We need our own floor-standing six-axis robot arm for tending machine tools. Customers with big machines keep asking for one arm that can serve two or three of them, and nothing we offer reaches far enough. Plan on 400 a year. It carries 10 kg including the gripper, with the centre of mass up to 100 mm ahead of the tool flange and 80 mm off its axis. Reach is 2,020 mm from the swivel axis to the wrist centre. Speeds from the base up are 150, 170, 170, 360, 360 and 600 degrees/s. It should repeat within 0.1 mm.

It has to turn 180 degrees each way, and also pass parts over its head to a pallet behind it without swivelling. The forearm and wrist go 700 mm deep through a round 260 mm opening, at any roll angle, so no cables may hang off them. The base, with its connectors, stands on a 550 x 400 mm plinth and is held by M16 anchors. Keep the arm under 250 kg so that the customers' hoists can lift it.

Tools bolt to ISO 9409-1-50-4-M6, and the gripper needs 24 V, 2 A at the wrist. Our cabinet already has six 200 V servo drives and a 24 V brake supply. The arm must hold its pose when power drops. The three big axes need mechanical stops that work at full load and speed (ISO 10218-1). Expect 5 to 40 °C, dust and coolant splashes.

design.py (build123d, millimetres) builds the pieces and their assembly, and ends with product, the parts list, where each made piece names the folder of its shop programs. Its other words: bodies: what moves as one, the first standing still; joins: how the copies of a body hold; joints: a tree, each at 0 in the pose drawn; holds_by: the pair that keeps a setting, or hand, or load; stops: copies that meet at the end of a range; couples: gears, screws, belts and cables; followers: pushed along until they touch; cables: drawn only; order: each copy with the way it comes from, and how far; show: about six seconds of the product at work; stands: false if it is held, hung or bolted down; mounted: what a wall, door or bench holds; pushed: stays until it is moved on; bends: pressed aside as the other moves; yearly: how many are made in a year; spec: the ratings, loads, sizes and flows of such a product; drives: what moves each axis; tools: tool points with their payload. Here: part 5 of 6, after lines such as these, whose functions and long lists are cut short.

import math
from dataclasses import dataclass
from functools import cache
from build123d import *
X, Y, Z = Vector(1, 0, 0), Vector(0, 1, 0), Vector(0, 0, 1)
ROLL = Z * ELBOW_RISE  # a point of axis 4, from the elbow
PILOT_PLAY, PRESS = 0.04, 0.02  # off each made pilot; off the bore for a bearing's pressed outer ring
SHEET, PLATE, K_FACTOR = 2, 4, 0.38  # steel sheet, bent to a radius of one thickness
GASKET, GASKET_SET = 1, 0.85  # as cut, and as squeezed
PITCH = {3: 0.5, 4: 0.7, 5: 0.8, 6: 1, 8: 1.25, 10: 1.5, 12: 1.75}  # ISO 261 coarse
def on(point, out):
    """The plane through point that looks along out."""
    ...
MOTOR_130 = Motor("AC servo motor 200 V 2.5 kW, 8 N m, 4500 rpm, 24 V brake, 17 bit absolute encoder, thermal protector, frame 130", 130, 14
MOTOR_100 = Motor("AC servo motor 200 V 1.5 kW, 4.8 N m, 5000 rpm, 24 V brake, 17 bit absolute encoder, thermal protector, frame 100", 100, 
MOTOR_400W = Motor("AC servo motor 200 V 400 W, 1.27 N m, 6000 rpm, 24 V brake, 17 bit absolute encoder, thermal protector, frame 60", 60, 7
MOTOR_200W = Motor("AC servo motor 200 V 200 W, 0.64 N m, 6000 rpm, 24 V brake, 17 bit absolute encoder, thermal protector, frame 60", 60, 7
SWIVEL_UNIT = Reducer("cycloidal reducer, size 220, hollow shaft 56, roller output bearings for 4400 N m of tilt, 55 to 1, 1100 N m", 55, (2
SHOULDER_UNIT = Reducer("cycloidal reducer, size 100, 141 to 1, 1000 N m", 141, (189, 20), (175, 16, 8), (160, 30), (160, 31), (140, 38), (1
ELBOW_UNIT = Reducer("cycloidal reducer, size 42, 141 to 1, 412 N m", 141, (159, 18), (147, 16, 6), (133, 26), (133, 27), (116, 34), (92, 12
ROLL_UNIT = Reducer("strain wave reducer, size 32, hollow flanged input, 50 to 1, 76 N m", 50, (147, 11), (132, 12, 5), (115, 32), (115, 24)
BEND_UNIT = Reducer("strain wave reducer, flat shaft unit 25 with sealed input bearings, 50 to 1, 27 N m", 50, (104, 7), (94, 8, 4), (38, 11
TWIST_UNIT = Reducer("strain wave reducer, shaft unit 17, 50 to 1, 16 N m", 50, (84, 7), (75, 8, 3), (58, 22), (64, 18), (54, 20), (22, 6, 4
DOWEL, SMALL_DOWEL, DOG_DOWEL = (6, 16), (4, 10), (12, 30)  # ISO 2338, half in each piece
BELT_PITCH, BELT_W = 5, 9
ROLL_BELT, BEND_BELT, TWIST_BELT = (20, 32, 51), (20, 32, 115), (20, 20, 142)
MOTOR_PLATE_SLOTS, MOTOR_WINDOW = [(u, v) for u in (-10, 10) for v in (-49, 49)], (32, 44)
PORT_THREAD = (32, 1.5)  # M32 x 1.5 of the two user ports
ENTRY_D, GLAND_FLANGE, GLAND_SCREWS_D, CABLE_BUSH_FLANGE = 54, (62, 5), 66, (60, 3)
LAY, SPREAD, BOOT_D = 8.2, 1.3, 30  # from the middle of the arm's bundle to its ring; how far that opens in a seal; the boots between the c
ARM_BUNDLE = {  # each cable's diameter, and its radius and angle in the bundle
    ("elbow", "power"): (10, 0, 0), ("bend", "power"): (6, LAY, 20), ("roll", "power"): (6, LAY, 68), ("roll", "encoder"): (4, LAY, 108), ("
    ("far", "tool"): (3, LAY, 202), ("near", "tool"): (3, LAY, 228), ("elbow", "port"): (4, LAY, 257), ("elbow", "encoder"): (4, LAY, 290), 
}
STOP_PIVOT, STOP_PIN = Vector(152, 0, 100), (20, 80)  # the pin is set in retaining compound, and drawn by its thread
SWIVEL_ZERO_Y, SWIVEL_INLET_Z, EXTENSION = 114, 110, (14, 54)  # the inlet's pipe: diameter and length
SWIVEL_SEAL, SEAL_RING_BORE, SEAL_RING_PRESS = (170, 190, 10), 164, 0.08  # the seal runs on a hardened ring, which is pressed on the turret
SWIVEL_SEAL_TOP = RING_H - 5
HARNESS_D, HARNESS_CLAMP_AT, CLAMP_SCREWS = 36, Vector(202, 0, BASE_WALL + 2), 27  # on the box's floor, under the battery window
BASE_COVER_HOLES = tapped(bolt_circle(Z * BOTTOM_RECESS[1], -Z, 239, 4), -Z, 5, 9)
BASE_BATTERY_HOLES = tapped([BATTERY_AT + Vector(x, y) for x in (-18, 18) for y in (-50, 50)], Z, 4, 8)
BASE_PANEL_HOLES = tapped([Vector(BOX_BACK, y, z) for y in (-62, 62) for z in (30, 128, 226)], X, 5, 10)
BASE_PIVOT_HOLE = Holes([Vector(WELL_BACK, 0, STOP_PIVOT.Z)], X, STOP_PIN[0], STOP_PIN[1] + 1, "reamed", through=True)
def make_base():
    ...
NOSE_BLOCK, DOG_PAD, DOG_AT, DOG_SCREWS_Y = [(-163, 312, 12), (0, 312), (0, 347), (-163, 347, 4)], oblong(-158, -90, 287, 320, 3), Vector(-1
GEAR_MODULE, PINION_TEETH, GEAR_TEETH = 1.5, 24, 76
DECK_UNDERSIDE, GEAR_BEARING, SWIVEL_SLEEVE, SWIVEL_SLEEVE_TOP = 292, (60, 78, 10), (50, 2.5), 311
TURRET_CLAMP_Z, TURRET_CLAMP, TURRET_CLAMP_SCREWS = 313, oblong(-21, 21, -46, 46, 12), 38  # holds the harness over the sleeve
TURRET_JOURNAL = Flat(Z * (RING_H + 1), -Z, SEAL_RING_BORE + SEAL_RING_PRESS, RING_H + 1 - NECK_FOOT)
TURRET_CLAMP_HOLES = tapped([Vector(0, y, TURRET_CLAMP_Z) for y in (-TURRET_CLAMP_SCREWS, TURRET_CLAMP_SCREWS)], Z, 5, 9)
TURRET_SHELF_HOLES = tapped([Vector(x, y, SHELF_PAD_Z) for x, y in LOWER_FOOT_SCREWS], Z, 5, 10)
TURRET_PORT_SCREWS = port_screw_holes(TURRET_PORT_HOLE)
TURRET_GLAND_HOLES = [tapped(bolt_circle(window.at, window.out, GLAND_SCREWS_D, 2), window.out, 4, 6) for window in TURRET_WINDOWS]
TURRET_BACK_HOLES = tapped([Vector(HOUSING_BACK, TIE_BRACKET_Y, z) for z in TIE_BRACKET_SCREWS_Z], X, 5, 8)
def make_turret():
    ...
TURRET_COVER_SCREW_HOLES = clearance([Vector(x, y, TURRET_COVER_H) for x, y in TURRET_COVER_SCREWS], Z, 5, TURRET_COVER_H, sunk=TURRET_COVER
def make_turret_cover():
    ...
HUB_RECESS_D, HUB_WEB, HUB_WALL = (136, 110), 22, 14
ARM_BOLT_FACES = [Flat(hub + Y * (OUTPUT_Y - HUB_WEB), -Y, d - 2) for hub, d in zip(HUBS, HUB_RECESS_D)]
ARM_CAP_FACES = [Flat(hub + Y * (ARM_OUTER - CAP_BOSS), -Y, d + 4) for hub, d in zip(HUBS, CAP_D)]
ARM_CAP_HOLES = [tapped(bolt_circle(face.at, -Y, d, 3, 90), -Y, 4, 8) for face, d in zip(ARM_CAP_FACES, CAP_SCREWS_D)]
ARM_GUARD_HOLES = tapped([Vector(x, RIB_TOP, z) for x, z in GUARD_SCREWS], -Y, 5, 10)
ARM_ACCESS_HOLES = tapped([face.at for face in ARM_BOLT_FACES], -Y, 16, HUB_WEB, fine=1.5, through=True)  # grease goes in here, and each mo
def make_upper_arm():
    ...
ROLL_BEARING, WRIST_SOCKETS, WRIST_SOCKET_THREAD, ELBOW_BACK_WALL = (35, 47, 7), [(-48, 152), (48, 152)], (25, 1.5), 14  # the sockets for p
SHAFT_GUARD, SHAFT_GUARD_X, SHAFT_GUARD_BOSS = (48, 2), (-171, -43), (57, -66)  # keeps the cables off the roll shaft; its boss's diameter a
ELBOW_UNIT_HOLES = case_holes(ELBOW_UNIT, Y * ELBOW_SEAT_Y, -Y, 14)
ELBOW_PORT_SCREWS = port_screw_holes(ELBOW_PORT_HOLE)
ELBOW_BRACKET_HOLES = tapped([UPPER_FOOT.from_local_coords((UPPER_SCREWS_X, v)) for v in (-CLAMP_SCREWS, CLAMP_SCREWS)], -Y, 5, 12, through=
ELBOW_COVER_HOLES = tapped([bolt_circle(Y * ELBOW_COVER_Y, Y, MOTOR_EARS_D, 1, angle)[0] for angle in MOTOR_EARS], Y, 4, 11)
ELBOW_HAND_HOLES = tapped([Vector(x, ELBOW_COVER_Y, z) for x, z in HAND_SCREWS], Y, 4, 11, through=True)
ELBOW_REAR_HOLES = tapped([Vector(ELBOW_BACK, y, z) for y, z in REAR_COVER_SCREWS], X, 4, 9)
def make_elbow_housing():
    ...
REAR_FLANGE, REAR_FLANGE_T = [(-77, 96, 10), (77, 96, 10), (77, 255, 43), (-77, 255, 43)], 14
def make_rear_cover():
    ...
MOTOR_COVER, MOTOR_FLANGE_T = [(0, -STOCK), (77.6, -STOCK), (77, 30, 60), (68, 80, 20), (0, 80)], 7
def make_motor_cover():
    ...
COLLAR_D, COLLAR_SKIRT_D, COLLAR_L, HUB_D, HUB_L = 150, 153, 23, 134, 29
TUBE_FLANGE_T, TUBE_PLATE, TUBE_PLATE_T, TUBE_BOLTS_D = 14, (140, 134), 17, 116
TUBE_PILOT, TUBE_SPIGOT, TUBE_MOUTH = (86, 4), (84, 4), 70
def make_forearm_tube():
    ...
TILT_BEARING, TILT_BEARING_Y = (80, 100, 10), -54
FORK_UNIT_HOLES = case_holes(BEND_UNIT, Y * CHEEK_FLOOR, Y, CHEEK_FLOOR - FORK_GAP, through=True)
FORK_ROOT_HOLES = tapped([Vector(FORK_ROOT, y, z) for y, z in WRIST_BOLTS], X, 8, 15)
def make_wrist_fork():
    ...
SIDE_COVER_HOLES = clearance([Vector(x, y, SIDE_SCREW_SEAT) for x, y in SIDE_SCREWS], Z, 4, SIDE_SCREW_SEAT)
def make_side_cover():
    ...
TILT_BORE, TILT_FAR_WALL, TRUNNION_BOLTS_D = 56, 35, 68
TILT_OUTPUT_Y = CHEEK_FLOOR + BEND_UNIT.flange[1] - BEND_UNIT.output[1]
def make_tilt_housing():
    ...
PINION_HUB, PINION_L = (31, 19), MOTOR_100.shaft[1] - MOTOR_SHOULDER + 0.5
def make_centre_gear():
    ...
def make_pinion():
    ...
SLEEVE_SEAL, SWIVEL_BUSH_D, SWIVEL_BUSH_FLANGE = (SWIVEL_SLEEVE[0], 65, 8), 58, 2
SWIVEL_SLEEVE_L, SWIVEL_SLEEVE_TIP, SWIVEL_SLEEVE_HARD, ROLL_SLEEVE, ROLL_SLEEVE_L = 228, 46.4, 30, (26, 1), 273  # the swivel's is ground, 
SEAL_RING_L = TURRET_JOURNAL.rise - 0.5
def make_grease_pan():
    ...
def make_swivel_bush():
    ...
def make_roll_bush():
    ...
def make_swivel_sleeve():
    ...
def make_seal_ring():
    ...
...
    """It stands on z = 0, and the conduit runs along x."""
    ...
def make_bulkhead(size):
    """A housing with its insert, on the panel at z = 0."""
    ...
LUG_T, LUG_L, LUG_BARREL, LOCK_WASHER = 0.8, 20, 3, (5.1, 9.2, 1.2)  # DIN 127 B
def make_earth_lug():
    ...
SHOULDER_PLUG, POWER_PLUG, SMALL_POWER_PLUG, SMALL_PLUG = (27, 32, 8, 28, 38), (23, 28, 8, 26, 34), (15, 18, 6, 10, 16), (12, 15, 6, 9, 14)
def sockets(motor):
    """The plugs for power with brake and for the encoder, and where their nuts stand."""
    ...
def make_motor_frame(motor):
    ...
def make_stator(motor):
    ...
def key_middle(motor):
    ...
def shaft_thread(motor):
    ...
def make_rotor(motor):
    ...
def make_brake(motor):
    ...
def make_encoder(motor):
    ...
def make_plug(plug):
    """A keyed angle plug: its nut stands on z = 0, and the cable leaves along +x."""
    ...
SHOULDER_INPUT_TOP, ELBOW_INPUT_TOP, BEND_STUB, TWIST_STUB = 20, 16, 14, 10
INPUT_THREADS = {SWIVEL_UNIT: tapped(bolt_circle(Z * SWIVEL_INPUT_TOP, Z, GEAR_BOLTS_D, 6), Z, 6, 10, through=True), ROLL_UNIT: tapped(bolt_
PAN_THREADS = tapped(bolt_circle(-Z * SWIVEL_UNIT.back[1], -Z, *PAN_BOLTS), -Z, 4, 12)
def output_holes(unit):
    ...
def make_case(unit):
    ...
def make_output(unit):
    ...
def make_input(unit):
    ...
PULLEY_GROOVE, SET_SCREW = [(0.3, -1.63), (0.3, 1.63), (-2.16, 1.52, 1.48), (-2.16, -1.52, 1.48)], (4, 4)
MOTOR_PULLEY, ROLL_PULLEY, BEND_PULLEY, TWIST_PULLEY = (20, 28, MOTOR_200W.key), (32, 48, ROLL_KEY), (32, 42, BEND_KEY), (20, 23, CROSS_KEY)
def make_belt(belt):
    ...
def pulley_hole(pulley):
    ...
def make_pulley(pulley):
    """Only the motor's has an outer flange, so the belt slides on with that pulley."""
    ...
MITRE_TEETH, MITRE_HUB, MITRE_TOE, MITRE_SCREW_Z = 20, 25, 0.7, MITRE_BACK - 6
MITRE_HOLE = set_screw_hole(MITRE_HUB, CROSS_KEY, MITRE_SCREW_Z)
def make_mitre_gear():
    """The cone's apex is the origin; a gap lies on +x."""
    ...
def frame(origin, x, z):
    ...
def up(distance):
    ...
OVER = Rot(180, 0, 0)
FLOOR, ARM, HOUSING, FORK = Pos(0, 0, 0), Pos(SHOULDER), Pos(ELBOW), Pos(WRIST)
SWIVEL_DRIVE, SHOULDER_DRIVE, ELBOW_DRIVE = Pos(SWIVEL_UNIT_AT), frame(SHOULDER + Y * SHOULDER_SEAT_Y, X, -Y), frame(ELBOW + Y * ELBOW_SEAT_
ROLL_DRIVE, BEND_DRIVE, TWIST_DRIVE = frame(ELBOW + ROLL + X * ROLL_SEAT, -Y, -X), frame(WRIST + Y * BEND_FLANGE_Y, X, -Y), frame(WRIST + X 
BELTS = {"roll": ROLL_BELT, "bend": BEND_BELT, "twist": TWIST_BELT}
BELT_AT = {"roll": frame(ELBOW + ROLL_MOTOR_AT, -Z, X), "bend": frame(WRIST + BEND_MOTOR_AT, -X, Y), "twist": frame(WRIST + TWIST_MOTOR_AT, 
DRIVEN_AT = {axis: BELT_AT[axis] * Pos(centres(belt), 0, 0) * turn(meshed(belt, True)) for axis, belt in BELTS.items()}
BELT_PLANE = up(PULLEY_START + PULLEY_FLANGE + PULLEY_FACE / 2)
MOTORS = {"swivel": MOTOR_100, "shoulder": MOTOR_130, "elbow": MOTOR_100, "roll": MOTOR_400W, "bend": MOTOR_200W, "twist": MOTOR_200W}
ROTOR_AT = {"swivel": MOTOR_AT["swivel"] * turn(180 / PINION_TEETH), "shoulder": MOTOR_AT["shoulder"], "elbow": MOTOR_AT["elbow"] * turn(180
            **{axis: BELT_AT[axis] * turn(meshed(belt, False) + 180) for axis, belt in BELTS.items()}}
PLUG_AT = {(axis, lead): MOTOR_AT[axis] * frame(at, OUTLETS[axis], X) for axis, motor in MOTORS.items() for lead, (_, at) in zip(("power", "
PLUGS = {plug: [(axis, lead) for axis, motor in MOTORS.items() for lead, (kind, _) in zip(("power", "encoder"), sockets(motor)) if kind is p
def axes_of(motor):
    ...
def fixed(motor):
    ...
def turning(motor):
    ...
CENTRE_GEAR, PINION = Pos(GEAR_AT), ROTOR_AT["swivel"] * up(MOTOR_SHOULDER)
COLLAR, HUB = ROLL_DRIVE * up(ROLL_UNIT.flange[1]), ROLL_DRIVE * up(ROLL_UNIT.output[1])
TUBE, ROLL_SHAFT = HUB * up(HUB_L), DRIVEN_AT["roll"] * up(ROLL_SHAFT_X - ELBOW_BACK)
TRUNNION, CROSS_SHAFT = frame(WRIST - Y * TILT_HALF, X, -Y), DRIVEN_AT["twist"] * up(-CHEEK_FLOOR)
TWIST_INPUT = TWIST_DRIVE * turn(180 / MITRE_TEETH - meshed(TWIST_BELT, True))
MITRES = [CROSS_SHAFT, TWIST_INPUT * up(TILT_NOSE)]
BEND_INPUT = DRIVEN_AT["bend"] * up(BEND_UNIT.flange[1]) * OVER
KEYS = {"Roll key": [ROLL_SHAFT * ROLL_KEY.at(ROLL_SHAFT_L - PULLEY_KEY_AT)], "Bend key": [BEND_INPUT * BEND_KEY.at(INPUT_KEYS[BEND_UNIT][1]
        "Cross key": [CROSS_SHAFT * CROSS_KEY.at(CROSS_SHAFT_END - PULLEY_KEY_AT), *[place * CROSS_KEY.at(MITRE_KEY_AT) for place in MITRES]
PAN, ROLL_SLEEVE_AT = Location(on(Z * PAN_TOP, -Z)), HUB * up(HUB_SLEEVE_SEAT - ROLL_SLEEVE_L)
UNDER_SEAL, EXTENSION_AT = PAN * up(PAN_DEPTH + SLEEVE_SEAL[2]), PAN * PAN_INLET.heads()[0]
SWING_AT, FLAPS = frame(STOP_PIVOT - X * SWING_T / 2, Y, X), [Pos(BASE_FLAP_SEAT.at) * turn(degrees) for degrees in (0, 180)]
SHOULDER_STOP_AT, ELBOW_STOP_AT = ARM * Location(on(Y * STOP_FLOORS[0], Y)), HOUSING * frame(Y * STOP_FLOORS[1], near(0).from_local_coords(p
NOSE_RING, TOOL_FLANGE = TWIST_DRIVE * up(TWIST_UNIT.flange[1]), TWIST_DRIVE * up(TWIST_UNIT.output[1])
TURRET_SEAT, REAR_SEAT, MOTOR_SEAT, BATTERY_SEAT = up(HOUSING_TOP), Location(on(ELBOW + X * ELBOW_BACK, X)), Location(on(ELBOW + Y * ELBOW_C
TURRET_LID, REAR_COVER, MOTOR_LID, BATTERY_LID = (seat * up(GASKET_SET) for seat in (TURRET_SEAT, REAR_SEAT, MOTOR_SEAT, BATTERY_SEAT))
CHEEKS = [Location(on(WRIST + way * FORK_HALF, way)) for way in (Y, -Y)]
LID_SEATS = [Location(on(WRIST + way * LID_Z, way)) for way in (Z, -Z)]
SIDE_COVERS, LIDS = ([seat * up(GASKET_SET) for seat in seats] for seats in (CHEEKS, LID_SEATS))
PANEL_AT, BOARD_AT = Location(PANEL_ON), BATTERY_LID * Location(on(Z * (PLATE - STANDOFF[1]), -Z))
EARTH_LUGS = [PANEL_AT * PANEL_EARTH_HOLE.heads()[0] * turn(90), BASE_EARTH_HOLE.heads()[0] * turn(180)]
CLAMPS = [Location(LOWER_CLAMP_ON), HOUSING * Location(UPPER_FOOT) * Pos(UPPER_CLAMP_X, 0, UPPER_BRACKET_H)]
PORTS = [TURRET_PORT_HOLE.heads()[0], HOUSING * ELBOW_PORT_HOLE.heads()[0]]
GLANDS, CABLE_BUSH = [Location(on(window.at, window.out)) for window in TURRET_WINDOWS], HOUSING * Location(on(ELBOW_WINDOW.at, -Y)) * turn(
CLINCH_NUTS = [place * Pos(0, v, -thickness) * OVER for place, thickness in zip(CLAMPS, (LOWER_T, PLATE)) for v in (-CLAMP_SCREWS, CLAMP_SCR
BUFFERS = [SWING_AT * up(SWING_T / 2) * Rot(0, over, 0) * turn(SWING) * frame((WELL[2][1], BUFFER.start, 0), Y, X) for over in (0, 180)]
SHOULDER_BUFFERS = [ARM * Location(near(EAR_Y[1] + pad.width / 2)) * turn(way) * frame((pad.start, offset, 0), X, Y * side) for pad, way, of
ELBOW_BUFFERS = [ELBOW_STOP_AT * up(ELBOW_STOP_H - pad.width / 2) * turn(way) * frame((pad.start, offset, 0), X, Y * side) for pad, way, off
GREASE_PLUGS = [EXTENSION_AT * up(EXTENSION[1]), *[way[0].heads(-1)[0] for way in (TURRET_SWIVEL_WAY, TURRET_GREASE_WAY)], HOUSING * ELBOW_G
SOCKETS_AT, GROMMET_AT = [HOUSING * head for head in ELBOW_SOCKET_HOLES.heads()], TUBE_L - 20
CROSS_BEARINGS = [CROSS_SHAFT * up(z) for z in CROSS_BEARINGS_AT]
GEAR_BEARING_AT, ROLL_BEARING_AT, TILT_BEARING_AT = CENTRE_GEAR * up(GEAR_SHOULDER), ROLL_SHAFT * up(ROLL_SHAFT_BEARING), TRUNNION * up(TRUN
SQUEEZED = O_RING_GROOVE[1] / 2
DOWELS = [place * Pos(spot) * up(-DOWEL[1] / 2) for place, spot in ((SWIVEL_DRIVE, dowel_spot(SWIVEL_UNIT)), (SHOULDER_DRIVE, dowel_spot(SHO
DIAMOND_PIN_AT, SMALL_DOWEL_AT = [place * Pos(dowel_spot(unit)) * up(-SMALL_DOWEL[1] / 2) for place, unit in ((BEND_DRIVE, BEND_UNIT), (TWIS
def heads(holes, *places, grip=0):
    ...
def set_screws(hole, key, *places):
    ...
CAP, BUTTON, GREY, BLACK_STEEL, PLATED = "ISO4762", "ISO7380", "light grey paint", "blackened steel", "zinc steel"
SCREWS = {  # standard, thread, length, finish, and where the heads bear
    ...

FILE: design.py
    "Shoulder output bolt": (CAP, 10, 45, BLACK_STEEL, heads(output_holes(SHOULDER_UNIT), SHOULDER_DRIVE, grip=HUB_WEB + PLATE)),
    "Elbow case bolt": (CAP, 6, 30, BLACK_STEEL, heads(ELBOW_UNIT_HOLES, HOUSING, grip=ELBOW_UNIT.flange[1])),
    "Elbow draw bolt": (CAP, 6, 40, BLACK_STEEL, [ELBOW_DRIVE * up(ELBOW_INPUT_TOP)]),
    "Elbow output bolt": (CAP, 8, 40, BLACK_STEEL, heads(output_holes(ELBOW_UNIT), ELBOW_DRIVE, grip=HUB_WEB + PLATE)),
    "Shoulder stop screw": (CAP, 8, 16, BLACK_STEEL, [head for holes in SHOULDER_STOP_HOLES for head in heads(holes, SHOULDER_STOP_AT)]),
    "Elbow stop screw": (CAP, 8, 16, BLACK_STEEL, heads(ELBOW_STOP_HOLES, ELBOW_STOP_AT)),
    "Roll shaft screw": (CAP, 4, 12, BLACK_STEEL, heads(INPUT_THREADS[ROLL_UNIT], ROLL_SHAFT * up(-ROLL_INPUT_END) * OVER, grip=ROLL_SHAFT_HOLES.depth)),
    "Collar screw": (CAP, 5, 35, PLATED, heads(COLLAR_HOLES, COLLAR)),
    "Hub screw": (CAP, 5, 25, BLACK_STEEL, heads(HUB_HOLES, HUB)),
    "Tube screw": (CAP, 6, 25, GREY, heads(HUB_THREADS, HUB, grip=TUBE_FLANGE_T)),
    "Wrist bolt": (CAP, 8, 30, GREY, heads(FORK_ROOT_HOLES, FORK, grip=TUBE_PLATE_T)),
    "Bend case screw": (CAP, 4, 14, BLACK_STEEL, heads(FORK_UNIT_HOLES, FORK, grip=BEND_UNIT.flange[1])),
    "Bend output screw": (CAP, 4, 20, BLACK_STEEL, heads(output_holes(BEND_UNIT), BEND_DRIVE, grip=TILT_OUTPUT_Y - TILT_FAR_WALL)),
    "Trunnion screw": (CAP, 4, 20, BLACK_STEEL, heads(TRUNNION_HOLES, TRUNNION)),
    "Retainer screw": (BUTTON, 4, 10, PLATED, heads(TRUNNION_RETAINER_HOLES, TRUNNION, grip=SHEET)),
    "Nose screw": (CAP, 3, 25, PLATED, heads(NOSE_HOLES, NOSE_RING)),
    "Flange screw": (CAP, 4, 20, BLACK_STEEL, heads(TOOL_BOLT_HOLES, TOOL_FLANGE)),
    "Plate screw": (CAP, *PLATE_SCREW, BLACK_STEEL, [place * Pos(u, v, PLATE) for place in BELT_AT.values() for u, v in MOTOR_PLATE_SLOTS]),
    "Set screw": ("ISO4026", *SET_SCREW, BLACK_STEEL, [*set_screws(pulley_hole(MOTOR_PULLEY), MOTOR_PULLEY[2], *[ROTOR_AT[axis] * up(PULLEY_START) for axis in BELTS]),
                                                       *[set_screws(pulley_hole(pulley), pulley[2], DRIVEN_AT[axis] * up(PULLEY_START))[0] for axis, pulley in zip(BELTS, (ROLL_PULLEY, BEND_PULLEY, TWIST_PULLEY))],
                                                       *set_screws(MITRE_HOLE, CROSS_KEY, *MITRES)]),
    "Dog screw": (CAP, 12, 30, BLACK_STEEL, heads(DOG_HOLES, Pos(DOG_AT))),
    "Bottom cover screw": (BUTTON, 5, 10, PLATED, heads(BASE_COVER_HOLES, FLOOR, grip=GASKET_SET + SHEET)),
    "Panel screw": (BUTTON, 5, 12, PLATED, heads(BASE_PANEL_HOLES, FLOOR, grip=GASKET_SET + PLATE)),
    "Connector screw": (CAP, 4, 8, PLATED, heads(PANEL_THREADS, PANEL_AT, grip=PLATE)),
    "Earth screw": (BUTTON, 5, 6, PLATED, [EARTH_LUGS[0] * up(LUG_T + LOCK_WASHER[2])]),
    "Base earth screw": (BUTTON, 5, 10, PLATED, [EARTH_LUGS[1] * up(LUG_T + LOCK_WASHER[2])]),
    "Battery cover screw": (BUTTON, 4, 10, BLACK_STEEL, heads(BASE_BATTERY_HOLES, FLOOR, grip=GASKET_SET + PLATE)),
    "Board screw": (BUTTON, 3, 6, PLATED, [BOARD_AT * Pos(u, v, BOARD_T) for u, v in BOARD_SCREWS]),
    "Turret cover screw": (CAP, 5, 40, GREY, heads(TURRET_COVER_SCREW_HOLES, TURRET_LID)),
    "Tie bracket screw": (BUTTON, 5, 12, GREY, heads(TURRET_BACK_HOLES, FLOOR, grip=TIE_T)),
    "Bracket screw": (BUTTON, 5, 12, BLACK_STEEL, heads(TURRET_SHELF_HOLES, FLOOR, grip=LOWER_T) + heads(ELBOW_BRACKET_HOLES, HOUSING, grip=PLATE)),
    "Clamp screw": (CAP, 5, 20, PLATED, [place * Pos(0, v, CLAMP_EAR) for place in CLAMPS for v in (-CLAMP_SCREWS, CLAMP_SCREWS)]),
    "Harness clamp screw": (BUTTON, 5, 8, PLATED, [Pos(HARNESS_CLAMP_AT) * Pos(0, v, CLAMP_T) for v in (-CLAMP_SCREWS, CLAMP_SCREWS)]),
    "Turret clamp screw": (BUTTON, 5, 10, PLATED, heads(TURRET_CLAMP_HOLES, FLOOR, grip=TURRET_CLAMP_T)),
    "Gland screw": (CAP, 4, 10, BLACK_STEEL, [head for holes in TURRET_GLAND_HOLES for head in holes.heads(GLAND_FLANGE[1])]),
    "Port screw": (BUTTON, 4, 8, PLATED, heads(TURRET_PORT_SCREWS, FLOOR) + heads(ELBOW_PORT_SCREWS, HOUSING)),
    "Hand cover screw": (BUTTON, 4, 10, GREY, heads(ELBOW_HAND_HOLES, HOUSING, grip=GASKET_SET + SHEET)),
    "Cap screw": (BUTTON, 4, 10, "black paint", [head for holes in ARM_CAP_HOLES for head in heads(holes, ARM, grip=GASKET_SET + SHEET)]),
    "Guard screw": (BUTTON, 5, 10, GREY, heads(ARM_GUARD_HOLES, ARM, grip=SHEET)),
    "Rear cover screw": (CAP, 4, 20, GREY, heads(ELBOW_REAR_HOLES, HOUSING, grip=GASKET_SET + REAR_FLANGE_T)),
    "Motor cover screw": (CAP, 4, 16, GREY, heads(ELBOW_COVER_HOLES, HOUSING, grip=GASKET_SET + MOTOR_FLANGE_T)),
    "Side cover screw": (CAP, 4, 16, GREY, heads(SIDE_COVER_HOLES, *SIDE_COVERS)),
    "Lid screw": (CAP, 4, 12, GREY, heads(LID_HOLES, *LIDS)),
}


def screws(name):
    standard, m, length, _, places = SCREWS[name]
    return [place * make_screw(standard, m, length) for place in places]


if __name__ == "__main__":
    assembly = Compound(children=[
        FLOOR * make_base(),  # Base-1
        Location(BOTTOM_COVER_ON) * up(GASKET_SET) * make_bottom_cover(),  # Bottom cover-1
        Location(BOTTOM_COVER_ON) * make_bottom_gasket(),  # Bottom gasket-1
        PANEL_AT * make_connector_panel(),  # Connector panel-1
        BATTERY_LID * make_battery_cover(),  # Battery cover-1
        BOARD_AT * make_battery_board(),  # Battery board-1
        FLOOR * make_turret(),  # Turret-1
        TURRET_LID * make_turret_cover(),  # Turret cover-1
        CENTRE_GEAR * make_centre_gear(),  # Centre gear-1
        PINION * make_pinion(),  # Pinion-1
        up(SWIVEL_SLEEVE_TOP - SWIVEL_SLEEVE_L) * make_swivel_sleeve(),  # Swivel sleeve-1
        PAN * make_grease_pan(),  # Grease pan-1
        Pos(TURRET_JOURNAL.at) * up(-SEAL_RING_L) * make_seal_ring(),  # Seal ring-1
        PAN * up(-GASKET_SET) * make_pan_gasket(),  # Pan gasket-1
        UNDER_SEAL * make_swivel_bush(),  # Swivel bush-1
        SWING_AT * make_swing_stop(),  # Swing stop-1
        *[place * make_well_flap() for place in FLAPS],  # Well flap
        Pos(DOG_AT) * make_stop_dog(),  # Stop dog-1
        Location(TIE_ON) * make_tie_bracket(),  # Tie bracket-1
        Location(LOWER_BRACKET_ON) * make_lower_bracket(),  # Lower bracket-1
        ARM * make_upper_arm(),  # Upper arm-1
        ARM * Location(on(ARM_CAP_FACES[0].at, -Y)) * up(GASKET_SET) * make_shoulder_cap(),  # Shoulder cap-1
        ARM * Location(on(ARM_CAP_FACES[0].at, -Y)) * make_shoulder_cap_gasket(),  # Shoulder cap gasket-1
        ARM * Location(on(ARM_CAP_FACES[1].at, -Y)) * up(GASKET_SET) * make_elbow_cap(),  # Elbow cap-1
        ARM * Location(on(ARM_CAP_FACES[1].at, -Y)) * make_elbow_cap_gasket(),  # Elbow cap gasket-1
        ARM * Location(on(ARM_BOLT_FACES[0].at, -Y)) * make_shoulder_bolt_ring(),  # Shoulder bolt ring-1
        ARM * Location(on(ARM_BOLT_FACES[1].at, -Y)) * make_elbow_bolt_ring(),  # Elbow bolt ring-1
        SHOULDER_STOP_AT * make_shoulder_stop(),  # Shoulder stop-1
        ELBOW_STOP_AT * make_elbow_stop(),  # Elbow stop-1
        ARM * Location(GUARD_ON) * make_guard(),  # Guard-1
        HOUSING * make_elbow_housing(),  # Elbow housing-1
        REAR_COVER * make_rear_cover(),  # Rear cover-1
        MOTOR_LID * make_motor_cover(),  # Motor cover-1
        HOUSING * Location(HAND_COVER_ON) * up(GASKET_SET) * make_hand_cover(),  # Hand cover-1
        HOUSING * Location(HAND_COVER_ON) * make_hand_gasket(),  # Hand gasket-1
        HOUSING * frame(ROLL + X * SHAFT_GUARD_X[0], Y, X) * make_shaft_guard(),  # Shaft guard-1
        HOUSING * Location(UPPER_BRACKET_ON) * make_upper_bracket(),  # Upper bracket-1
        COLLAR * make_collar(),  # Collar-1
        ROLL_SHAFT * make_roll_shaft(),  # Roll shaft-1
        HUB * make_roll_hub(),  # Roll hub-1
        ROLL_SLEEVE_AT * make_roll_sleeve(),  # Roll sleeve-1
        ROLL_SLEEVE_AT * OVER * make_roll_bush(),  # Roll bush-1
        TUBE * make_forearm_tube(),  # Forearm tube-1
        FORK * make_wrist_fork(),  # Wrist fork-1
        LIDS[0] * make_top_lid(),  # Top lid-1
        LIDS[1] * make_bottom_lid(),  # Bottom lid-1
        FORK * make_tilt_housing(),  # Tilt housing-1
        TRUNNION * make_trunnion(),  # Trunnion-1
        TRUNNION * up(TRUNNION_L) * make_bearing_retainer(),  # Bearing retainer-1
        CROSS_SHAFT * make_cross_shaft(),  # Cross shaft-1
        NOSE_RING * make_nose_ring(),  # Nose ring-1
        TOOL_FLANGE * make_tool_flange(),  # Tool flange-1
        *[place * make_side_cover() for place in SIDE_COVERS],  # Side cover
        *[place * make_side_gasket() for place in CHEEKS],  # Side gasket
        *[place * make_lid_gasket() for place in LID_SEATS],  # Lid gasket
        PANEL_AT * up(-GASKET_SET) * make_panel_gasket(),  # Panel gasket-1
        BATTERY_SEAT * make_battery_gasket(),  # Battery gasket-1
        TURRET_SEAT * make_turret_gasket(),  # Turret gasket-1
        MOTOR_SEAT * make_motor_gasket(),  # Motor gasket-1
        REAR_SEAT * make_rear_gasket(),  # Rear gasket-1
        *[place * make_motor_plate() for place in BELT_AT.values()],  # Motor plate
        *[place * make_motor_frame(MOTOR_130) for place in fixed(MOTOR_130)],  # Shoulder motor frame
        *[place * make_stator(MOTOR_130) for place in fixed(MOTOR_130)],  # Shoulder motor stator
        *[place * make_brake(MOTOR_130) for place in fixed(MOTOR_130)],  # Shoulder motor brake
        *[place * make_encoder(MOTOR_130) for place in fixed(MOTOR_130)],  # Shoulder motor encoder
        *[place * make_rotor(MOTOR_130) for place in turning(MOTOR_130)],  # Shoulder motor rotor
        *[place * MOTOR_130.key.at(key_middle(MOTOR_130)) * make_key(MOTOR_130.key) for place in turning(MOTOR_130)],  # Shoulder motor key
        *[place * make_motor_frame(MOTOR_100) for place in fixed(MOTOR_100)],  # Main motor frame
        *[place * make_stator(MOTOR_100) for place in fixed(MOTOR_100)],  # Main motor stator
        *[place * make_brake(MOTOR_100) for place in fixed(MOTOR_100)],  # Main motor brake
        *[place * make_encoder(MOTOR_100) for place in fixed(MOTOR_100)],  # Main motor encoder
        *[place * make_rotor(MOTOR_100) for place in turning(MOTOR_100)],  # Main motor rotor
        *[place * MOTOR_100.key.at(key_middle(MOTOR_100)) * make_key(MOTOR_100.key) for place in turning(MOTOR_100)],  # Main motor key
        *[place * make_motor_frame(MOTOR_400W) for place in fixed(MOTOR_400W)],  # Roll motor frame
        *[place * make_stator(MOTOR_400W) for place in fixed(MOTOR_400W)],  # Roll motor stator
        *[place * make_brake(MOTOR_400W) for place in fixed(MOTOR_400W)],  # Roll motor brake
        *[place * make_encoder(MOTOR_400W) for place in fixed(MOTOR_400W)],  # Roll motor encoder
        *[place * make_rotor(MOTOR_400W) for place in turning(MOTOR_400W)],  # Roll motor rotor
        *[place * MOTOR_400W.key.at(key_middle(MOTOR_400W)) * make_key(MOTOR_400W.key) for place in turning(MOTOR_400W)],  # Roll motor key
        *[place * make_motor_frame(MOTOR_200W) for place in fixed(MOTOR_200W)],  # Wrist motor frame
        *[place * make_stator(MOTOR_200W) for place in fixed(MOTOR_200W)],  # Wrist motor stator
        *[place * make_brake(MOTOR_200W) for place in fixed(MOTOR_200W)],  # Wrist motor brake
        *[place * make_encoder(MOTOR_200W) for place in fixed(MOTOR_200W)],  # Wrist motor encoder
        *[place * make_rotor(MOTOR_200W) for place in turning(MOTOR_200W)],  # Wrist motor rotor
        *[place * MOTOR_200W.key.at(key_middle(MOTOR_200W)) * make_key(MOTOR_200W.key) for place in turning(MOTOR_200W)],  # Wrist motor key
        *[PLUG_AT[lead] * make_plug(SHOULDER_PLUG) for lead in PLUGS[SHOULDER_PLUG]],  # Shoulder plug
        *[PLUG_AT[lead] * make_plug(POWER_PLUG) for lead in PLUGS[POWER_PLUG]],  # Power plug
        *[PLUG_AT[lead] * make_plug(SMALL_POWER_PLUG) for lead in PLUGS[SMALL_POWER_PLUG]],  # Small power plug
        *[PLUG_AT[lead] * make_plug(SMALL_PLUG) for lead in PLUGS[SMALL_PLUG]],  # Small plug
        SWIVEL_DRIVE * make_case(SWIVEL_UNIT),  # Swivel reducer case-1
        SWIVEL_DRIVE * make_output(SWIVEL_UNIT),  # Swivel reducer output-1
        SWIVEL_DRIVE * make_input(SWIVEL_UNIT),  # Swivel reducer input-1
        SHOULDER_DRIVE * make_case(SHOULDER_UNIT),  # Shoulder reducer case-1
        SHOULDER_DRIVE * make_output(SHOULDER_UNIT),  # Shoulder reducer output-1
        SHOULDER_DRIVE * make_input(SHOULDER_UNIT),  # Shoulder reducer input-1
        ELBOW_DRIVE * make_case(ELBOW_UNIT),  # Elbow reducer case-1
        ELBOW_DRIVE * make_output(ELBOW_UNIT),  # Elbow reducer output-1
        ELBOW_DRIVE * make_input(ELBOW_UNIT),  # Elbow reducer input-1
        ROLL_DRIVE * make_case(ROLL_UNIT),  # Roll reducer case-1
        ROLL_DRIVE * make_output(ROLL_UNIT),  # Roll reducer output-1
        ROLL_SHAFT * up(-ROLL_INPUT_END) * OVER * make_input(ROLL_UNIT),  # Roll reducer input-1
        BEND_DRIVE * make_case(BEND_UNIT),  # Bend reducer case-1
        BEND_DRIVE * make_output(BEND_UNIT),  # Bend reducer output-1
        BEND_INPUT * make_input(BEND_UNIT),  # Bend reducer input-1
        TWIST_DRIVE * make_case(TWIST_UNIT),  # Twist reducer case-1
        TWIST_DRIVE * make_output(TWIST_UNIT),  # Twist reducer output-1
        TWIST_INPUT * make_input(TWIST_UNIT),  # Twist reducer input-1
        BELT_AT["roll"] * BELT_PLANE * make_belt(ROLL_BELT),  # Roll belt-1
        DRIVEN_AT["roll"] * up(PULLEY_START) * make_pulley(ROLL_PULLEY),  # Roll pulley-1
        BELT_AT["bend"] * BELT_PLANE * make_belt(BEND_BELT),  # Bend belt-1

        DRIVEN_AT["bend"] * up(PULLEY_START) * make_pulley(BEND_PULLEY),  # Bend pulley-1
        BELT_AT["twist"] * BELT_PLANE * make_belt(TWIST_BELT),  # Twist belt-1
        DRIVEN_AT["twist"] * up(PULLEY_START) * make_pulley(TWIST_PULLEY),  # Twist pulley-1
        *[ROTOR_AT[axis] * up(PULLEY_START) * make_pulley(MOTOR_PULLEY) for axis in BELTS],  # Motor pulley
        *[place * make_mitre_gear() for place in MITRES],  # Mitre gear
        *[place * make_key(ROLL_KEY) for place in KEYS["Roll key"]],  # Roll key
        *[place * make_key(BEND_KEY) for place in KEYS["Bend key"]],  # Bend key
        *[place * make_key(CROSS_KEY) for place in KEYS["Cross key"]],  # Cross key
        GEAR_BEARING_AT * make_inner_ring(GEAR_BEARING),  # Gear bearing inner ring-1
        GEAR_BEARING_AT * make_outer_ring(GEAR_BEARING),  # Gear bearing outer ring-1
        ROLL_BEARING_AT * make_inner_ring(ROLL_BEARING),  # Roll bearing inner ring-1
        ROLL_BEARING_AT * make_outer_ring(ROLL_BEARING),  # Roll bearing outer ring-1
        TILT_BEARING_AT * make_inner_ring(TILT_BEARING),  # Tilt bearing inner ring-1
        TILT_BEARING_AT * make_outer_ring(TILT_BEARING),  # Tilt bearing outer ring-1
        CROSS_BEARINGS[0] * make_inner_ring(MITRE_BEARING),  # Mitre bearing inner ring-1
        CROSS_BEARINGS[0] * make_outer_ring(MITRE_BEARING),  # Mitre bearing outer ring-1
        CROSS_BEARINGS[1] * make_inner_ring(CROSS_BEARING),  # Cross bearing inner ring-1
        CROSS_BEARINGS[1] * make_outer_ring(CROSS_BEARING),  # Cross bearing outer ring-1
        ROLL_SHAFT * up(ROLL_JOURNAL_END + 0.05) * make_snap_ring(),  # Snap ring-1
        CROSS_SHAFT * up(CROSS_CLIP_AT + 0.05) * make_circlip(),  # Circlip-1
        PINION * up(PINION_L) * make_ring(6.4, 26, 3),  # End washer-1
        up(SWIVEL_SEAL_TOP) * OVER * make_lip_seal(SWIVEL_SEAL),  # Swivel seal-1
        UNDER_SEAL * OVER * make_lip_seal(SLEEVE_SEAL),  # Sleeve seal-1
        TRUNNION * up(TRUNNION_SEAL_FLOOR + CROSS_SEAL[2]) * OVER * make_lip_seal(CROSS_SEAL),  # Cross seal-1
        COLLAR * up(COLLAR_L) * OVER * make_lip_seal(ROLL_SEAL),  # Roll seal-1
        NOSE_RING * up(NOSE_RING_L) * OVER * make_lip_seal(NOSE_SEAL),  # Nose seal-1
        SWIVEL_DRIVE * up(SWIVEL_UNIT.flange[1] - SQUEEZED) * make_o_ring(SWIVEL_UNIT.front[0]),  # Swivel O-ring-1
        SHOULDER_DRIVE * up(SQUEEZED) * make_o_ring(SHOULDER_UNIT.back[0]),  # Shoulder O-ring-1
        ELBOW_DRIVE * up(SQUEEZED) * make_o_ring(ELBOW_UNIT.back[0]),  # Elbow O-ring-1
        ROLL_DRIVE * up(SQUEEZED) * make_o_ring(ROLL_UNIT.back[0]),  # Roll O-ring-1
        *[place * up(-SQUEEZED) * make_o_ring(MOTOR_130.pilot) for place in fixed(MOTOR_130)],  # Shoulder motor O-ring
        *[place * up(-SQUEEZED) * make_o_ring(MOTOR_100.pilot) for place in fixed(MOTOR_100)],  # Main motor O-ring
        *[place * make_dowel(DOWEL) for place in DOWELS],  # Dowel
        DIAMOND_PIN_AT * make_diamond_pin(),  # Diamond pin-1
        SMALL_DOWEL_AT * make_dowel(SMALL_DOWEL),  # Small dowel-1
        Pos(DOG_AT) * up(-DOG_DOWEL[1] / 2) * make_dowel(DOG_DOWEL),  # Dog dowel-1
        BASE_PIVOT_HOLE.heads(-STOP_PIN[1])[0] * make_dowel(STOP_PIN),  # Stop pin-1
        EXTENSION_AT * make_grease_extension(),  # Grease extension-1
        *[place * make_screw("DIN906", 10, 8) for place in GREASE_PLUGS],  # Grease plug
        *[place * make_screw("DIN906", 16, 10) for place in heads(ARM_ACCESS_HOLES, ARM)],  # Access plug
        *[place * make_buffer() for place in BUFFERS],  # Buffer
        SHOULDER_BUFFERS[0] * make_forward_buffer(),  # Forward buffer-1
        SHOULDER_BUFFERS[1] * make_shoulder_buffer(),  # Shoulder buffer-1
        *[place * make_elbow_buffer() for place in ELBOW_BUFFERS],  # Elbow buffer
        GLANDS[1] * make_gland(),  # Gland-1
        GLANDS[0] * make_harness_gland(),  # Harness gland-1
        CABLE_BUSH * make_cable_bush(),  # Cable bush-1
        TUBE * up(GROMMET_AT) * make_ring(BUNDLE_D, *GROMMET),  # Grommet-1
        SOCKETS_AT[0] * make_wrist_socket(),  # Wrist socket-1
        SOCKETS_AT[0] * make_wrist_plug(),  # Wrist plug-1
        SOCKETS_AT[1] * make_wrist_socket(),  # Wrist signal socket-1
        SOCKETS_AT[1] * make_wrist_plug(),  # Wrist signal plug-1
        *[place * make_lock_nut(WRIST_SOCKET_THREAD[0], *SOCKET_NUT) for place in SOCKETS_AT],  # Socket nut
        up(TURRET_CLAMP_Z) * make_turret_clamp(),  # Turret clamp-1
        Pos(HARNESS_CLAMP_AT) * make_saddle_clamp(HARNESS_D, CLAMP_T),  # Harness clamp-1
        *[place * make_saddle_clamp(CONDUIT_D, CLAMP_EAR, CLAMP_BEAD) for place in CLAMPS],  # Conduit clamp
        *[place * make_clinch_nut() for place in CLINCH_NUTS],  # Clinch nut
        *[place * make_port() for place in PORTS],  # User port
        *[place * up(PORT_L) * make_port_cap() for place in PORTS],  # Port cap
        *[place * make_tool_socket() for place in heads(LID_SOCKET_HOLES, LIDS[0])],  # Tool socket
        *[place * make_lock_nut(TOOL_SOCKET[0], *TOOL_SOCKET_NUT) for place in heads(LID_SOCKET_HOLES, LIDS[0])],  # Tool socket nut
        PANEL_AT * Pos(0, CONNECTORS_Z[0], PLATE) * make_bulkhead(CONNECTORS[0]),  # Power connector-1
        PANEL_AT * Pos(0, CONNECTORS_Z[1], PLATE) * make_bulkhead(CONNECTORS[1]),  # Signal connector-1
        *[place * make_earth_lug() for place in EARTH_LUGS],  # Earth lug
        *[place * up(LUG_T) * make_ring(*LOCK_WASHER) for place in EARTH_LUGS],  # Lock washer
        *[place * OVER * make_ring(3, *STANDOFF) for place in heads(STANDOFF_HOLES, BATTERY_LID)],  # Standoff
        *screws("Swivel case bolt"),  # Swivel case bolt
        *screws("Swivel carrier bolt"),  # Swivel carrier bolt
        *screws("Pan screw"),  # Pan screw
        *screws("Gear screw"),  # Gear screw
        *screws("Pinion screw"),  # Pinion screw
        *screws("Main motor bolt"),  # Main motor bolt
        *screws("Shoulder motor bolt"),  # Shoulder motor bolt
        *screws("Small motor screw"),  # Small motor screw
        *screws("Shoulder case bolt"),  # Shoulder case bolt
        *screws("Shoulder draw bolt"),  # Shoulder draw bolt
        *screws("Shoulder output bolt"),  # Shoulder output bolt
        *screws("Elbow case bolt"),  # Elbow case bolt
        *screws("Elbow draw bolt"),  # Elbow draw bolt
        *screws("Elbow output bolt"),  # Elbow output bolt
        *screws("Shoulder stop screw"),  # Shoulder stop screw
        *screws("Elbow stop screw"),  # Elbow stop screw
        *screws("Roll shaft screw"),  # Roll shaft screw
        *screws("Collar screw"),  # Collar screw
        *screws("Hub screw"),  # Hub screw
        *screws("Tube screw"),  # Tube screw
        *screws("Wrist bolt"),  # Wrist bolt
        *screws("Bend case screw"),  # Bend case screw
        *screws("Bend output screw"),  # Bend output screw
        *screws("Trunnion screw"),  # Trunnion screw
        *screws("Retainer screw"),  # Retainer screw
        *screws("Nose screw"),  # Nose screw
        *screws("Flange screw"),  # Flange screw
        *[place * make_plate_screw() for place in SCREWS["Plate screw"][4]],  # Plate screw
        *screws("Set screw"),  # Set screw
        *screws("Dog screw"),  # Dog screw
        *screws("Bottom cover screw"),  # Bottom cover screw
        *screws("Panel screw"),  # Panel screw
        *screws("Connector screw"),  # Connector screw
        *screws("Earth screw"),  # Earth screw
        *screws("Base earth screw"),  # Base earth screw
        *screws("Battery cover screw"),  # Battery cover screw
        *screws("Board screw"),  # Board screw
        *screws("Turret cover screw"),  # Turret cover screw
        *screws("Tie bracket screw"),  # Tie bracket screw
        *screws("Bracket screw"),  # Bracket screw
        *screws("Clamp screw"),  # Clamp screw
        *screws("Harness clamp screw"),  # Harness clamp screw
        *screws("Turret clamp screw"),  # Turret clamp screw
        *screws("Gland screw"),  # Gland screw
        *screws("Port screw"),  # Port screw
        *screws("Hand cover screw"),  # Hand cover screw
        *screws("Cap screw"),  # Cap screw
        *screws("Guard screw"),  # Guard screw
        *screws("Rear cover screw"),  # Rear cover screw
        *screws("Motor cover screw"),  # Motor cover screw
        *screws("Side cover screw"),  # Side cover screw
        *screws("Lid screw"),  # Lid screw
    ])


# ---------------------------------------------------------------- the product

IRON, A356, AL6061, C45, GEAR_STEEL = "ductile iron", "aluminium A356", "aluminium 6061-T6", "steel C45", "case-hardening steel 16MnCr5"
S235, S355, ALLOY, NBR, URETHANE, ACETAL = "mild steel S235", "structural steel S355", "alloy steel 42CrMo4", "rubber NBR", "TPU", "acetal (POM)"
# The 42CrMo4 of the swivel's and the elbow's stops is bought quenched and tempered, to a yield of 750 MPa.
MADE = [
    (IRON, GREY, ["Base", "Turret"]),
    (A356, GREY, ["Turret cover", "Upper arm", "Elbow housing", "Rear cover", "Motor cover", "Forearm tube", "Wrist fork", "Side cover", "Tilt housing"]),
    (AL6061, GREY, ["Collar", "Nose ring", "Top lid", "Bottom lid"]),
    (AL6061, "aluminium", ["Trunnion", "Roll sleeve", "Grease pan", "Shaft guard"]),
    (C45, "bright steel", ["Swivel sleeve", "Seal ring", "Cross shaft"]),
    (ACETAL, "white plastic", ["Swivel bush", "Roll bush"]),
    (GEAR_STEEL, "bright steel", ["Centre gear", "Pinion"]),
    (C45, GREY, ["Roll hub"]),
    (C45, BLACK_STEEL, ["Roll shaft", "Tool flange", "Shoulder stop"]),
    (ALLOY, GREY, ["Swing stop"]),
    (ALLOY, BLACK_STEEL, ["Stop dog", "Elbow stop"]),
    (URETHANE, "light grey plastic", ["Buffer", "Shoulder buffer", "Forward buffer", "Elbow buffer"]),
    (S235, GREY, ["Bottom cover", "Connector panel", "Tie bracket", "Guard", "Hand cover"]),
    (S235, "black paint", ["Battery cover", "Shoulder cap", "Elbow cap", "Lower bracket", "Upper bracket"]),
    (S235, PLATED, ["Motor plate", "Bearing retainer"]),
    (S355, BLACK_STEEL, ["Shoulder bolt ring", "Elbow bolt ring"]),
    (NBR, "black rubber", ["Side gasket", "Lid gasket", "Panel gasket", "Battery gasket", "Turret gasket", "Motor gasket", "Rear gasket", "Hand gasket", "Pan gasket", "Bottom gasket", "Shoulder cap gasket", "Elbow cap gasket"]),
    (NBR, "light grey rubber", ["Well flap"]),
    ("FR4", "green plastic", ["Battery board"]),
]
MOTOR_NAMES = {MOTOR_130: "Shoulder motor", MOTOR_100: "Main motor", MOTOR_400W: "Roll motor", MOTOR_200W: "Wrist motor"}
UNITS = dict(zip(MOTORS, (SWIVEL_UNIT, SHOULDER_UNIT, ELBOW_UNIT, ROLL_UNIT, BEND_UNIT, TWIST_UNIT)))
BEARINGS = {"Gear": ("6812-2RS", GEAR_BEARING, 105), "Roll": ("6807-2RS C3", ROLL_BEARING, 29), "Tilt": ("6816-2RS C3", TILT_BEARING, 153), "Mitre": ("6902-2RS C3", MITRE_BEARING, 16), "Cross": ("6000-2RS C3", CROSS_BEARING, 19)}


def bought(name, material, finish, grams, *threads):
    return {"bought": name, "material": material, "finish": finish, "grams": round(grams, 1), **({"threads": list(threads)} if threads else {})}


def female(d, pitch, start, end):
    return {**male(d, pitch, start, end), "male": False}


def motor_pieces(motor):
    name, (power, encoder) = MOTOR_NAMES[motor], [male(plug[0], 1, at, at + X * plug[2]) for plug, at in sockets(motor)]
    parts = {"frame": ("aluminium", "black paint", 0.25, []), "stator": ("electrical steel M270-35A", "copper", 0.24, []), "rotor": (C45, "bright steel", 0.22, shaft_thread(motor).threads()), "brake": (S235, "black paint", 0.24, [power]), "encoder": ("aluminium", "black paint", 0.05, [encoder])}
    return {**{f"{name} {part}": bought(motor.name, material, finish, share * motor.grams, *threads) for part, (material, finish, share, threads) in parts.items()}, f"{name} key": key_piece(motor.key)}


def key_piece(key):
    return bought(f"parallel key DIN6885 A {key.width} x {key.height} x {key.length}, steel C45", C45, "bright steel", 0.0075 * key.width * key.height * key.length)


def reducer_pieces(axis, unit):
    threads = [PAN_THREADS.threads() if unit is SWIVEL_UNIT else [], output_holes(unit).threads() if unit.output_bolts[3] else [], INPUT_THREADS[unit].threads() if unit in INPUT_THREADS else []]
    return {f"{axis.capitalize()} reducer {part}": bought(unit.name, ALLOY, "bright steel", grams, *holes) for part, grams, holes in zip(("case", "output", "input"), unit.grams, threads)}


def pulley_piece(pulley, grams):
    return bought(f"timing pulley HTD 5M, {pulley[0]} teeth, {BELT_W} mm belt, bore {pulley[2].shaft} with keyway", "aluminium 6061", "aluminium", grams, *pulley_hole(pulley).threads())


def plug_piece(plug, rating, material, finish, grams):
    return bought(f"keyed angle plug M{plug[0]}, {rating}", material, finish, grams, female(plug[0], 1, Vector(), Z * plug[2]))


def wrist_connector(name, rating):
    coupling = (*COUPLING[:2], Z * COUPLING[2], Z * COUPLING[3])
    return {f"{name} socket": bought(f"circular panel socket M25 x 1.5 for rear mounting, {rating}", "aluminium", "nickel", 34, male(*WRIST_SOCKET_THREAD, -Z * ELBOW_BACK_WALL, Z * (COUPLING[2] - 0.3)), male(*coupling)),
            f"{name} plug": bought(f"circular plug M23 x 1 with a split shell and a clip-in insert, {rating}", "aluminium", "nickel", 24, female(*coupling))}


def seal_piece(size, grams):
    return bought("rotary shaft seal {} x {} x {}, type A, nbr".format(*size), NBR, "black rubber", grams)


PIECES = {
    **{name: {"folder": name.lower().replace(" ", "_"), "material": material, "finish": finish} for material, finish, names in MADE for name in names},
    **{name: {"bought": f"{standard} M{m}x{length}", "finish": finish} for name, (standard, m, length, finish, _) in SCREWS.items()},
    "Plate screw": bought("socket cap screw M{}x{} with a captive washer, ISO 10644".format(*PLATE_SCREW), ALLOY, BLACK_STEEL, 2.5, male(PLATE_SCREW[0], PITCH[PLATE_SCREW[0]], Vector(), Z * (CAPTIVE_WASHER[1] - PLATE_SCREW[1]))),
    **{name: piece for motor in MOTOR_NAMES for name, piece in motor_pieces(motor).items()},
    **{name: piece for axis, unit in UNITS.items() for name, piece in reducer_pieces(axis, unit).items()},
    **{f"{axis.capitalize()} belt": {**bought(f"timing belt round-tooth 5 mm, {BELT_W} wide, endless, {BELT_PITCH * belt[2]} long, {belt[2]} teeth", "rubber", "black rubber", 0.153 * belt[2]), "flexible": True} for axis, belt in BELTS.items()},
    "Motor pulley": pulley_piece(MOTOR_PULLEY, 28), "Roll pulley": pulley_piece(ROLL_PULLEY, 47), "Bend pulley": pulley_piece(BEND_PULLEY, 55), "Twist pulley": pulley_piece(TWIST_PULLEY, 27),
    "Roll key": key_piece(ROLL_KEY), "Bend key": key_piece(BEND_KEY), "Cross key": key_piece(CROSS_KEY),
    "Mitre gear": bought(f"mitre gear, module {GEAR_MODULE}, {MITRE_TEETH} teeth, bore {TWIST_STUB} with keyway, hardened and ground", ALLOY, BLACK_STEEL, 61, *MITRE_HOLE.threads()),
    **{f"{name} bearing {ring} ring": bought("sealed ball bearing {}, {} x {} x {}".format(number, *size), "bearing steel 100Cr6", "bright steel", share * grams) for name, (number, size, grams) in BEARINGS.items() for ring, share in (("inner", 0.35), ("outer", 0.65))},
    "Swivel seal": seal_piece(SWIVEL_SEAL, 120), "Roll seal": seal_piece(ROLL_SEAL, 55), "Nose seal": seal_piece(NOSE_SEAL, 18), "Sleeve seal": seal_piece(SLEEVE_SEAL, 20), "Cross seal": seal_piece(CROSS_SEAL, 4),
    **{f"{name} O-ring": {"bought": f"ORING {bore}x{O_RING}"} for name, bore in (("Swivel", SWIVEL_UNIT.front[0]), ("Shoulder", SHOULDER_UNIT.back[0]), ("Elbow", ELBOW_UNIT.back[0]), ("Roll", ROLL_UNIT.back[0]), ("Shoulder motor", MOTOR_130.pilot), ("Main motor", MOTOR_100.pilot))},
    "Circlip": {**bought("circlip for a shaft of 10, DIN 471", "spring steel", "blackened spring steel", 0.4), "flexible": True},
    "Snap ring": {**bought("snap ring for a shaft of 35, SW 35", "spring steel", "blackened spring steel", 3), "flexible": True},
    "End washer": bought("shaft end washer 6.4 x 26 x 3", C45, BLACK_STEEL, 12),
    "Dowel": {"bought": "ISO2338 {}x{}".format(*DOWEL)},
    "Small dowel": {"bought": "ISO2338 {}x{}".format(*SMALL_DOWEL)},
    "Diamond pin": bought(f"hardened diamond locating pin, shank {SMALL_DOWEL[0]} m6, head {SMALL_DOWEL[0] - PILOT_PLAY}, {SMALL_DOWEL[1]} long", "bearing steel 100Cr6", "bright steel", 0.8),
    "Dog dowel": bought("hardened dowel pin ISO 8734, {} x {}".format(*DOG_DOWEL), "bearing steel 100Cr6", "bright steel", 26),
    "Stop pin": bought("hardened pull dowel ISO 8735, {} x {}".format(*STOP_PIN), "bearing steel 100Cr6", "bright steel", 160),
    "Grease extension": bought(f"grease nipple extension M10 x 1, {EXTENSION[1]} long", S235, PLATED, 58, male(10, 1, Vector(), -Z * EXTENSION_THREAD), female(10, 1, Z * EXTENSION[1], Z * (EXTENSION[1] - 11))),
    "Grease plug": bought("taper screw plug DIN906 M10x1, steel, hexagon socket 5", S235, PLATED, 3.9, male(10, 1, Vector(), -8 * Z)),
    "Access plug": bought("taper screw plug DIN906 M16x1.5, steel, hexagon socket 8", S235, PLATED, 12.3, male(16, 1.5, Vector(), -10 * Z)),
    "Gland": bought(f"split flange gland for a hole of {ENTRY_D}, with a gasket and a rubber insert for two cables", "PA6", "black plastic", 55),
    "Harness gland": bought(f"split flange gland for a hole of {ENTRY_D}, with a gasket, a rubber insert for {len(ARM_BUNDLE)} cables and a collar for a boot of {BOOT_D}", "PA6", "black plastic", 45),
    "Cable bush": bought(f"split cable entry bush for a hole of {ENTRY_D}, with a sealing lip, a rubber insert for {len(ARM_BUNDLE)} cables and a square-footed collar for a boot of {BOOT_D}", "PA6", "black plastic", 30),
    "Grommet": bought(f"split rubber grommet for a bore of {TUBE_MOUTH}, cable {BUNDLE_D}", NBR, "black rubber", 35),
    **wrist_connector("Wrist", "key N, 12 pins with earth first, 300 V 8 A"), **wrist_connector("Wrist signal", "key S, 26 pins, 30 V 2 A"),
    "Socket nut": bought("lock nut M25 x 1.5 for a panel socket", "brass", "nickel", 10, female(*WRIST_SOCKET_THREAD, Vector(), Z * SOCKET_NUT[1])),
    "Turret clamp": bought(f"split flange clamp for a cable bundle of {HARNESS_D}, rubber-lined", "PA6", "black plastic", 10),
    "Harness clamp": bought(f"saddle clamp {HARNESS_D}, rubber-lined", S235, PLATED, 37),
    "Conduit clamp": bought(f"ribbed saddle clamp for corrugated conduit {CONDUIT_D}", "aluminium A380", "aluminium", 42),
    "Clinch nut": {"bought": "CLINCH M5"},
    "User port": bought("circular panel socket M32 x 1.5 with a clip-in insert, 5 pins, 30 V 2 A", "aluminium", GREY, 120, male(*PORT_THREAD, Vector(), -9 * Z), female(*PORT_CAP[:2], Z * PORT_L, Z * (PORT_L - PORT_CAP[2] - 2))),
    "Port cap": bought("screw cap M33 x 1.5 for a circular socket", "PA6", "black plastic", 10, male(*PORT_CAP[:2], Vector(), -Z * PORT_CAP[2])),
    "Tool socket": bought("circular panel socket M10 x 1 for rear mounting, 4 pins, 30 V 2 A", "brass", "nickel", 9, male(*TOOL_SOCKET[:2], -Z * LID_SOCKET_HOLES.depth, Z * TOOL_SOCKET[2])),
    "Tool socket nut": bought("lock nut M10 x 1 for a panel socket", "brass", "nickel", 2, female(*TOOL_SOCKET[:2], Vector(), Z * TOOL_SOCKET_NUT[1])),
    "Shoulder plug": plug_piece(SHOULDER_PLUG, "4 x 40 A 630 V for 4 mm2, and 2 brake pins", "zinc", "black paint", 120),
    "Power plug": plug_piece(POWER_PLUG, "4 x 30 A 630 V for 2.5 mm2, and 2 brake pins", "zinc", "black paint", 95),
    "Small power plug": plug_piece(SMALL_POWER_PLUG, "4 x 14 A 630 V and 2 brake pins", "PA6", "orange plastic", 14),
    "Small plug": plug_piece(SMALL_PLUG, "8 signal pins, 2 A 30 V", "PA6", "black plastic", 12),
    "Power connector": bought("heavy-duty bulkhead connector, size 16B, four clip-in modules: 9 x 40 A, 24 x 10 A and earth, 250 V", "aluminium A380", GREY, 290),
    "Signal connector": bought("heavy-duty bulkhead connector, size 10B, three clip-in modules: 42 pins, 10 A", "aluminium A380", GREY, 200),
    "Earth lug": bought("ring terminal M5, 4 mm2", "copper", "tin", 2),
    "Lock washer": bought("spring lock washer M5, DIN 127 B, {} x {} x {}".format(*LOCK_WASHER), "zinc steel", PLATED, 0.4),
    "Standoff": {"bought": f"STANDOFF M3x{STANDOFF[1]}"},
}


def one(*names):
    return [f"{name}-1" for name in names]


def some(name, first, last):
    return [f"{name}-{k}" for k in range(first, last + 1)]


def every(*names):
    return [copy for name in names for copy in some(name, 1, len(SCREWS[name][4]))]


def motor_parts(axis, *parts):
    return [f"{MOTOR_NAMES[MOTORS[axis]]} {part}-{axes_of(MOTORS[axis]).index(axis) + 1}" for part in parts]


def plugs(axis):
    return [f"{name}-{PLUGS[plug].index((axis, lead)) + 1}" for name, plug in zip(("Shoulder plug", "Power plug", "Small power plug", "Small plug"), PLUGS) for lead in ("power", "encoder") if (axis, lead) in PLUGS[plug]]


def reducer(axis, *parts):
    return [f"{axis.capitalize()} reducer {part}-1" for part in parts or ("case", "output", "input")]

def stator_side(axis):
    return motor_parts(axis, "frame", "stator", "brake", "encoder") + plugs(axis)


def belt_number(axis):
    return list(BELTS).index(axis) + 1


def fours(name, number):
    return some(name, 4 * number - 3, 4 * number)


def belt_motor(axis):
    k = belt_number(axis)
    return [*stator_side(axis), f"Motor plate-{k}", *fours("Small motor screw", k), *fours("Plate screw", k), f"{axis.capitalize()} belt-1"]


BODIES = {
    "base": one("Base"),
    "swing stop": [*one("Swing stop"), *some("Buffer", 1, 2)],
    "turret": [*one("Turret", "Turret cover", "Turret gasket", "Swivel sleeve", "Seal ring", "Stop dog", "Dog dowel", "Tie bracket", "Lower bracket", "Gear bearing outer ring", "Dowel", "Gland", "Harness gland", "Turret clamp", "Conduit clamp", "User port", "Port cap", "Main motor O-ring", "Shoulder motor O-ring", "Shoulder O-ring"),
               *reducer("swivel", "output"), *reducer("shoulder", "case"), *stator_side("swivel"), *stator_side("shoulder"), *some("Grease plug", 2, 3), *some("Clinch nut", 1, 2), *fours("Main motor bolt", 1), *some("Bracket screw", 1, 2), *some("Clamp screw", 1, 2), *some("Port screw", 1, 2),
               *every("Swivel carrier bolt", "Shoulder motor bolt", "Shoulder case bolt", "Dog screw", "Gland screw", "Turret clamp screw", "Turret cover screw", "Tie bracket screw")],
    "swivel input": [*one("Centre gear", "Gear bearing inner ring"), *reducer("swivel", "input"), *every("Gear screw")],
    "swivel rotor": [*motor_parts("swivel", "rotor", "key"), *one("Pinion", "End washer", "Pinion screw")],
    "shoulder rotor": [*motor_parts("shoulder", "rotor", "key"), *reducer("shoulder", "input"), *one("Shoulder draw bolt")],
    "upper arm": [*one("Upper arm", "Shoulder cap", "Elbow cap", "Shoulder cap gasket", "Elbow cap gasket", "Guard", "Shoulder bolt ring", "Elbow bolt ring", "Shoulder stop", "Elbow stop"), *reducer("shoulder", "output"), *reducer("elbow", "output"), *some("Dowel", 2, 3), *some("Access plug", 1, 2),
                  *one("Forward buffer", "Shoulder buffer"), *some("Elbow buffer", 1, 2), *every("Shoulder output bolt", "Elbow output bolt", "Shoulder stop screw", "Elbow stop screw", "Cap screw", "Guard screw")],
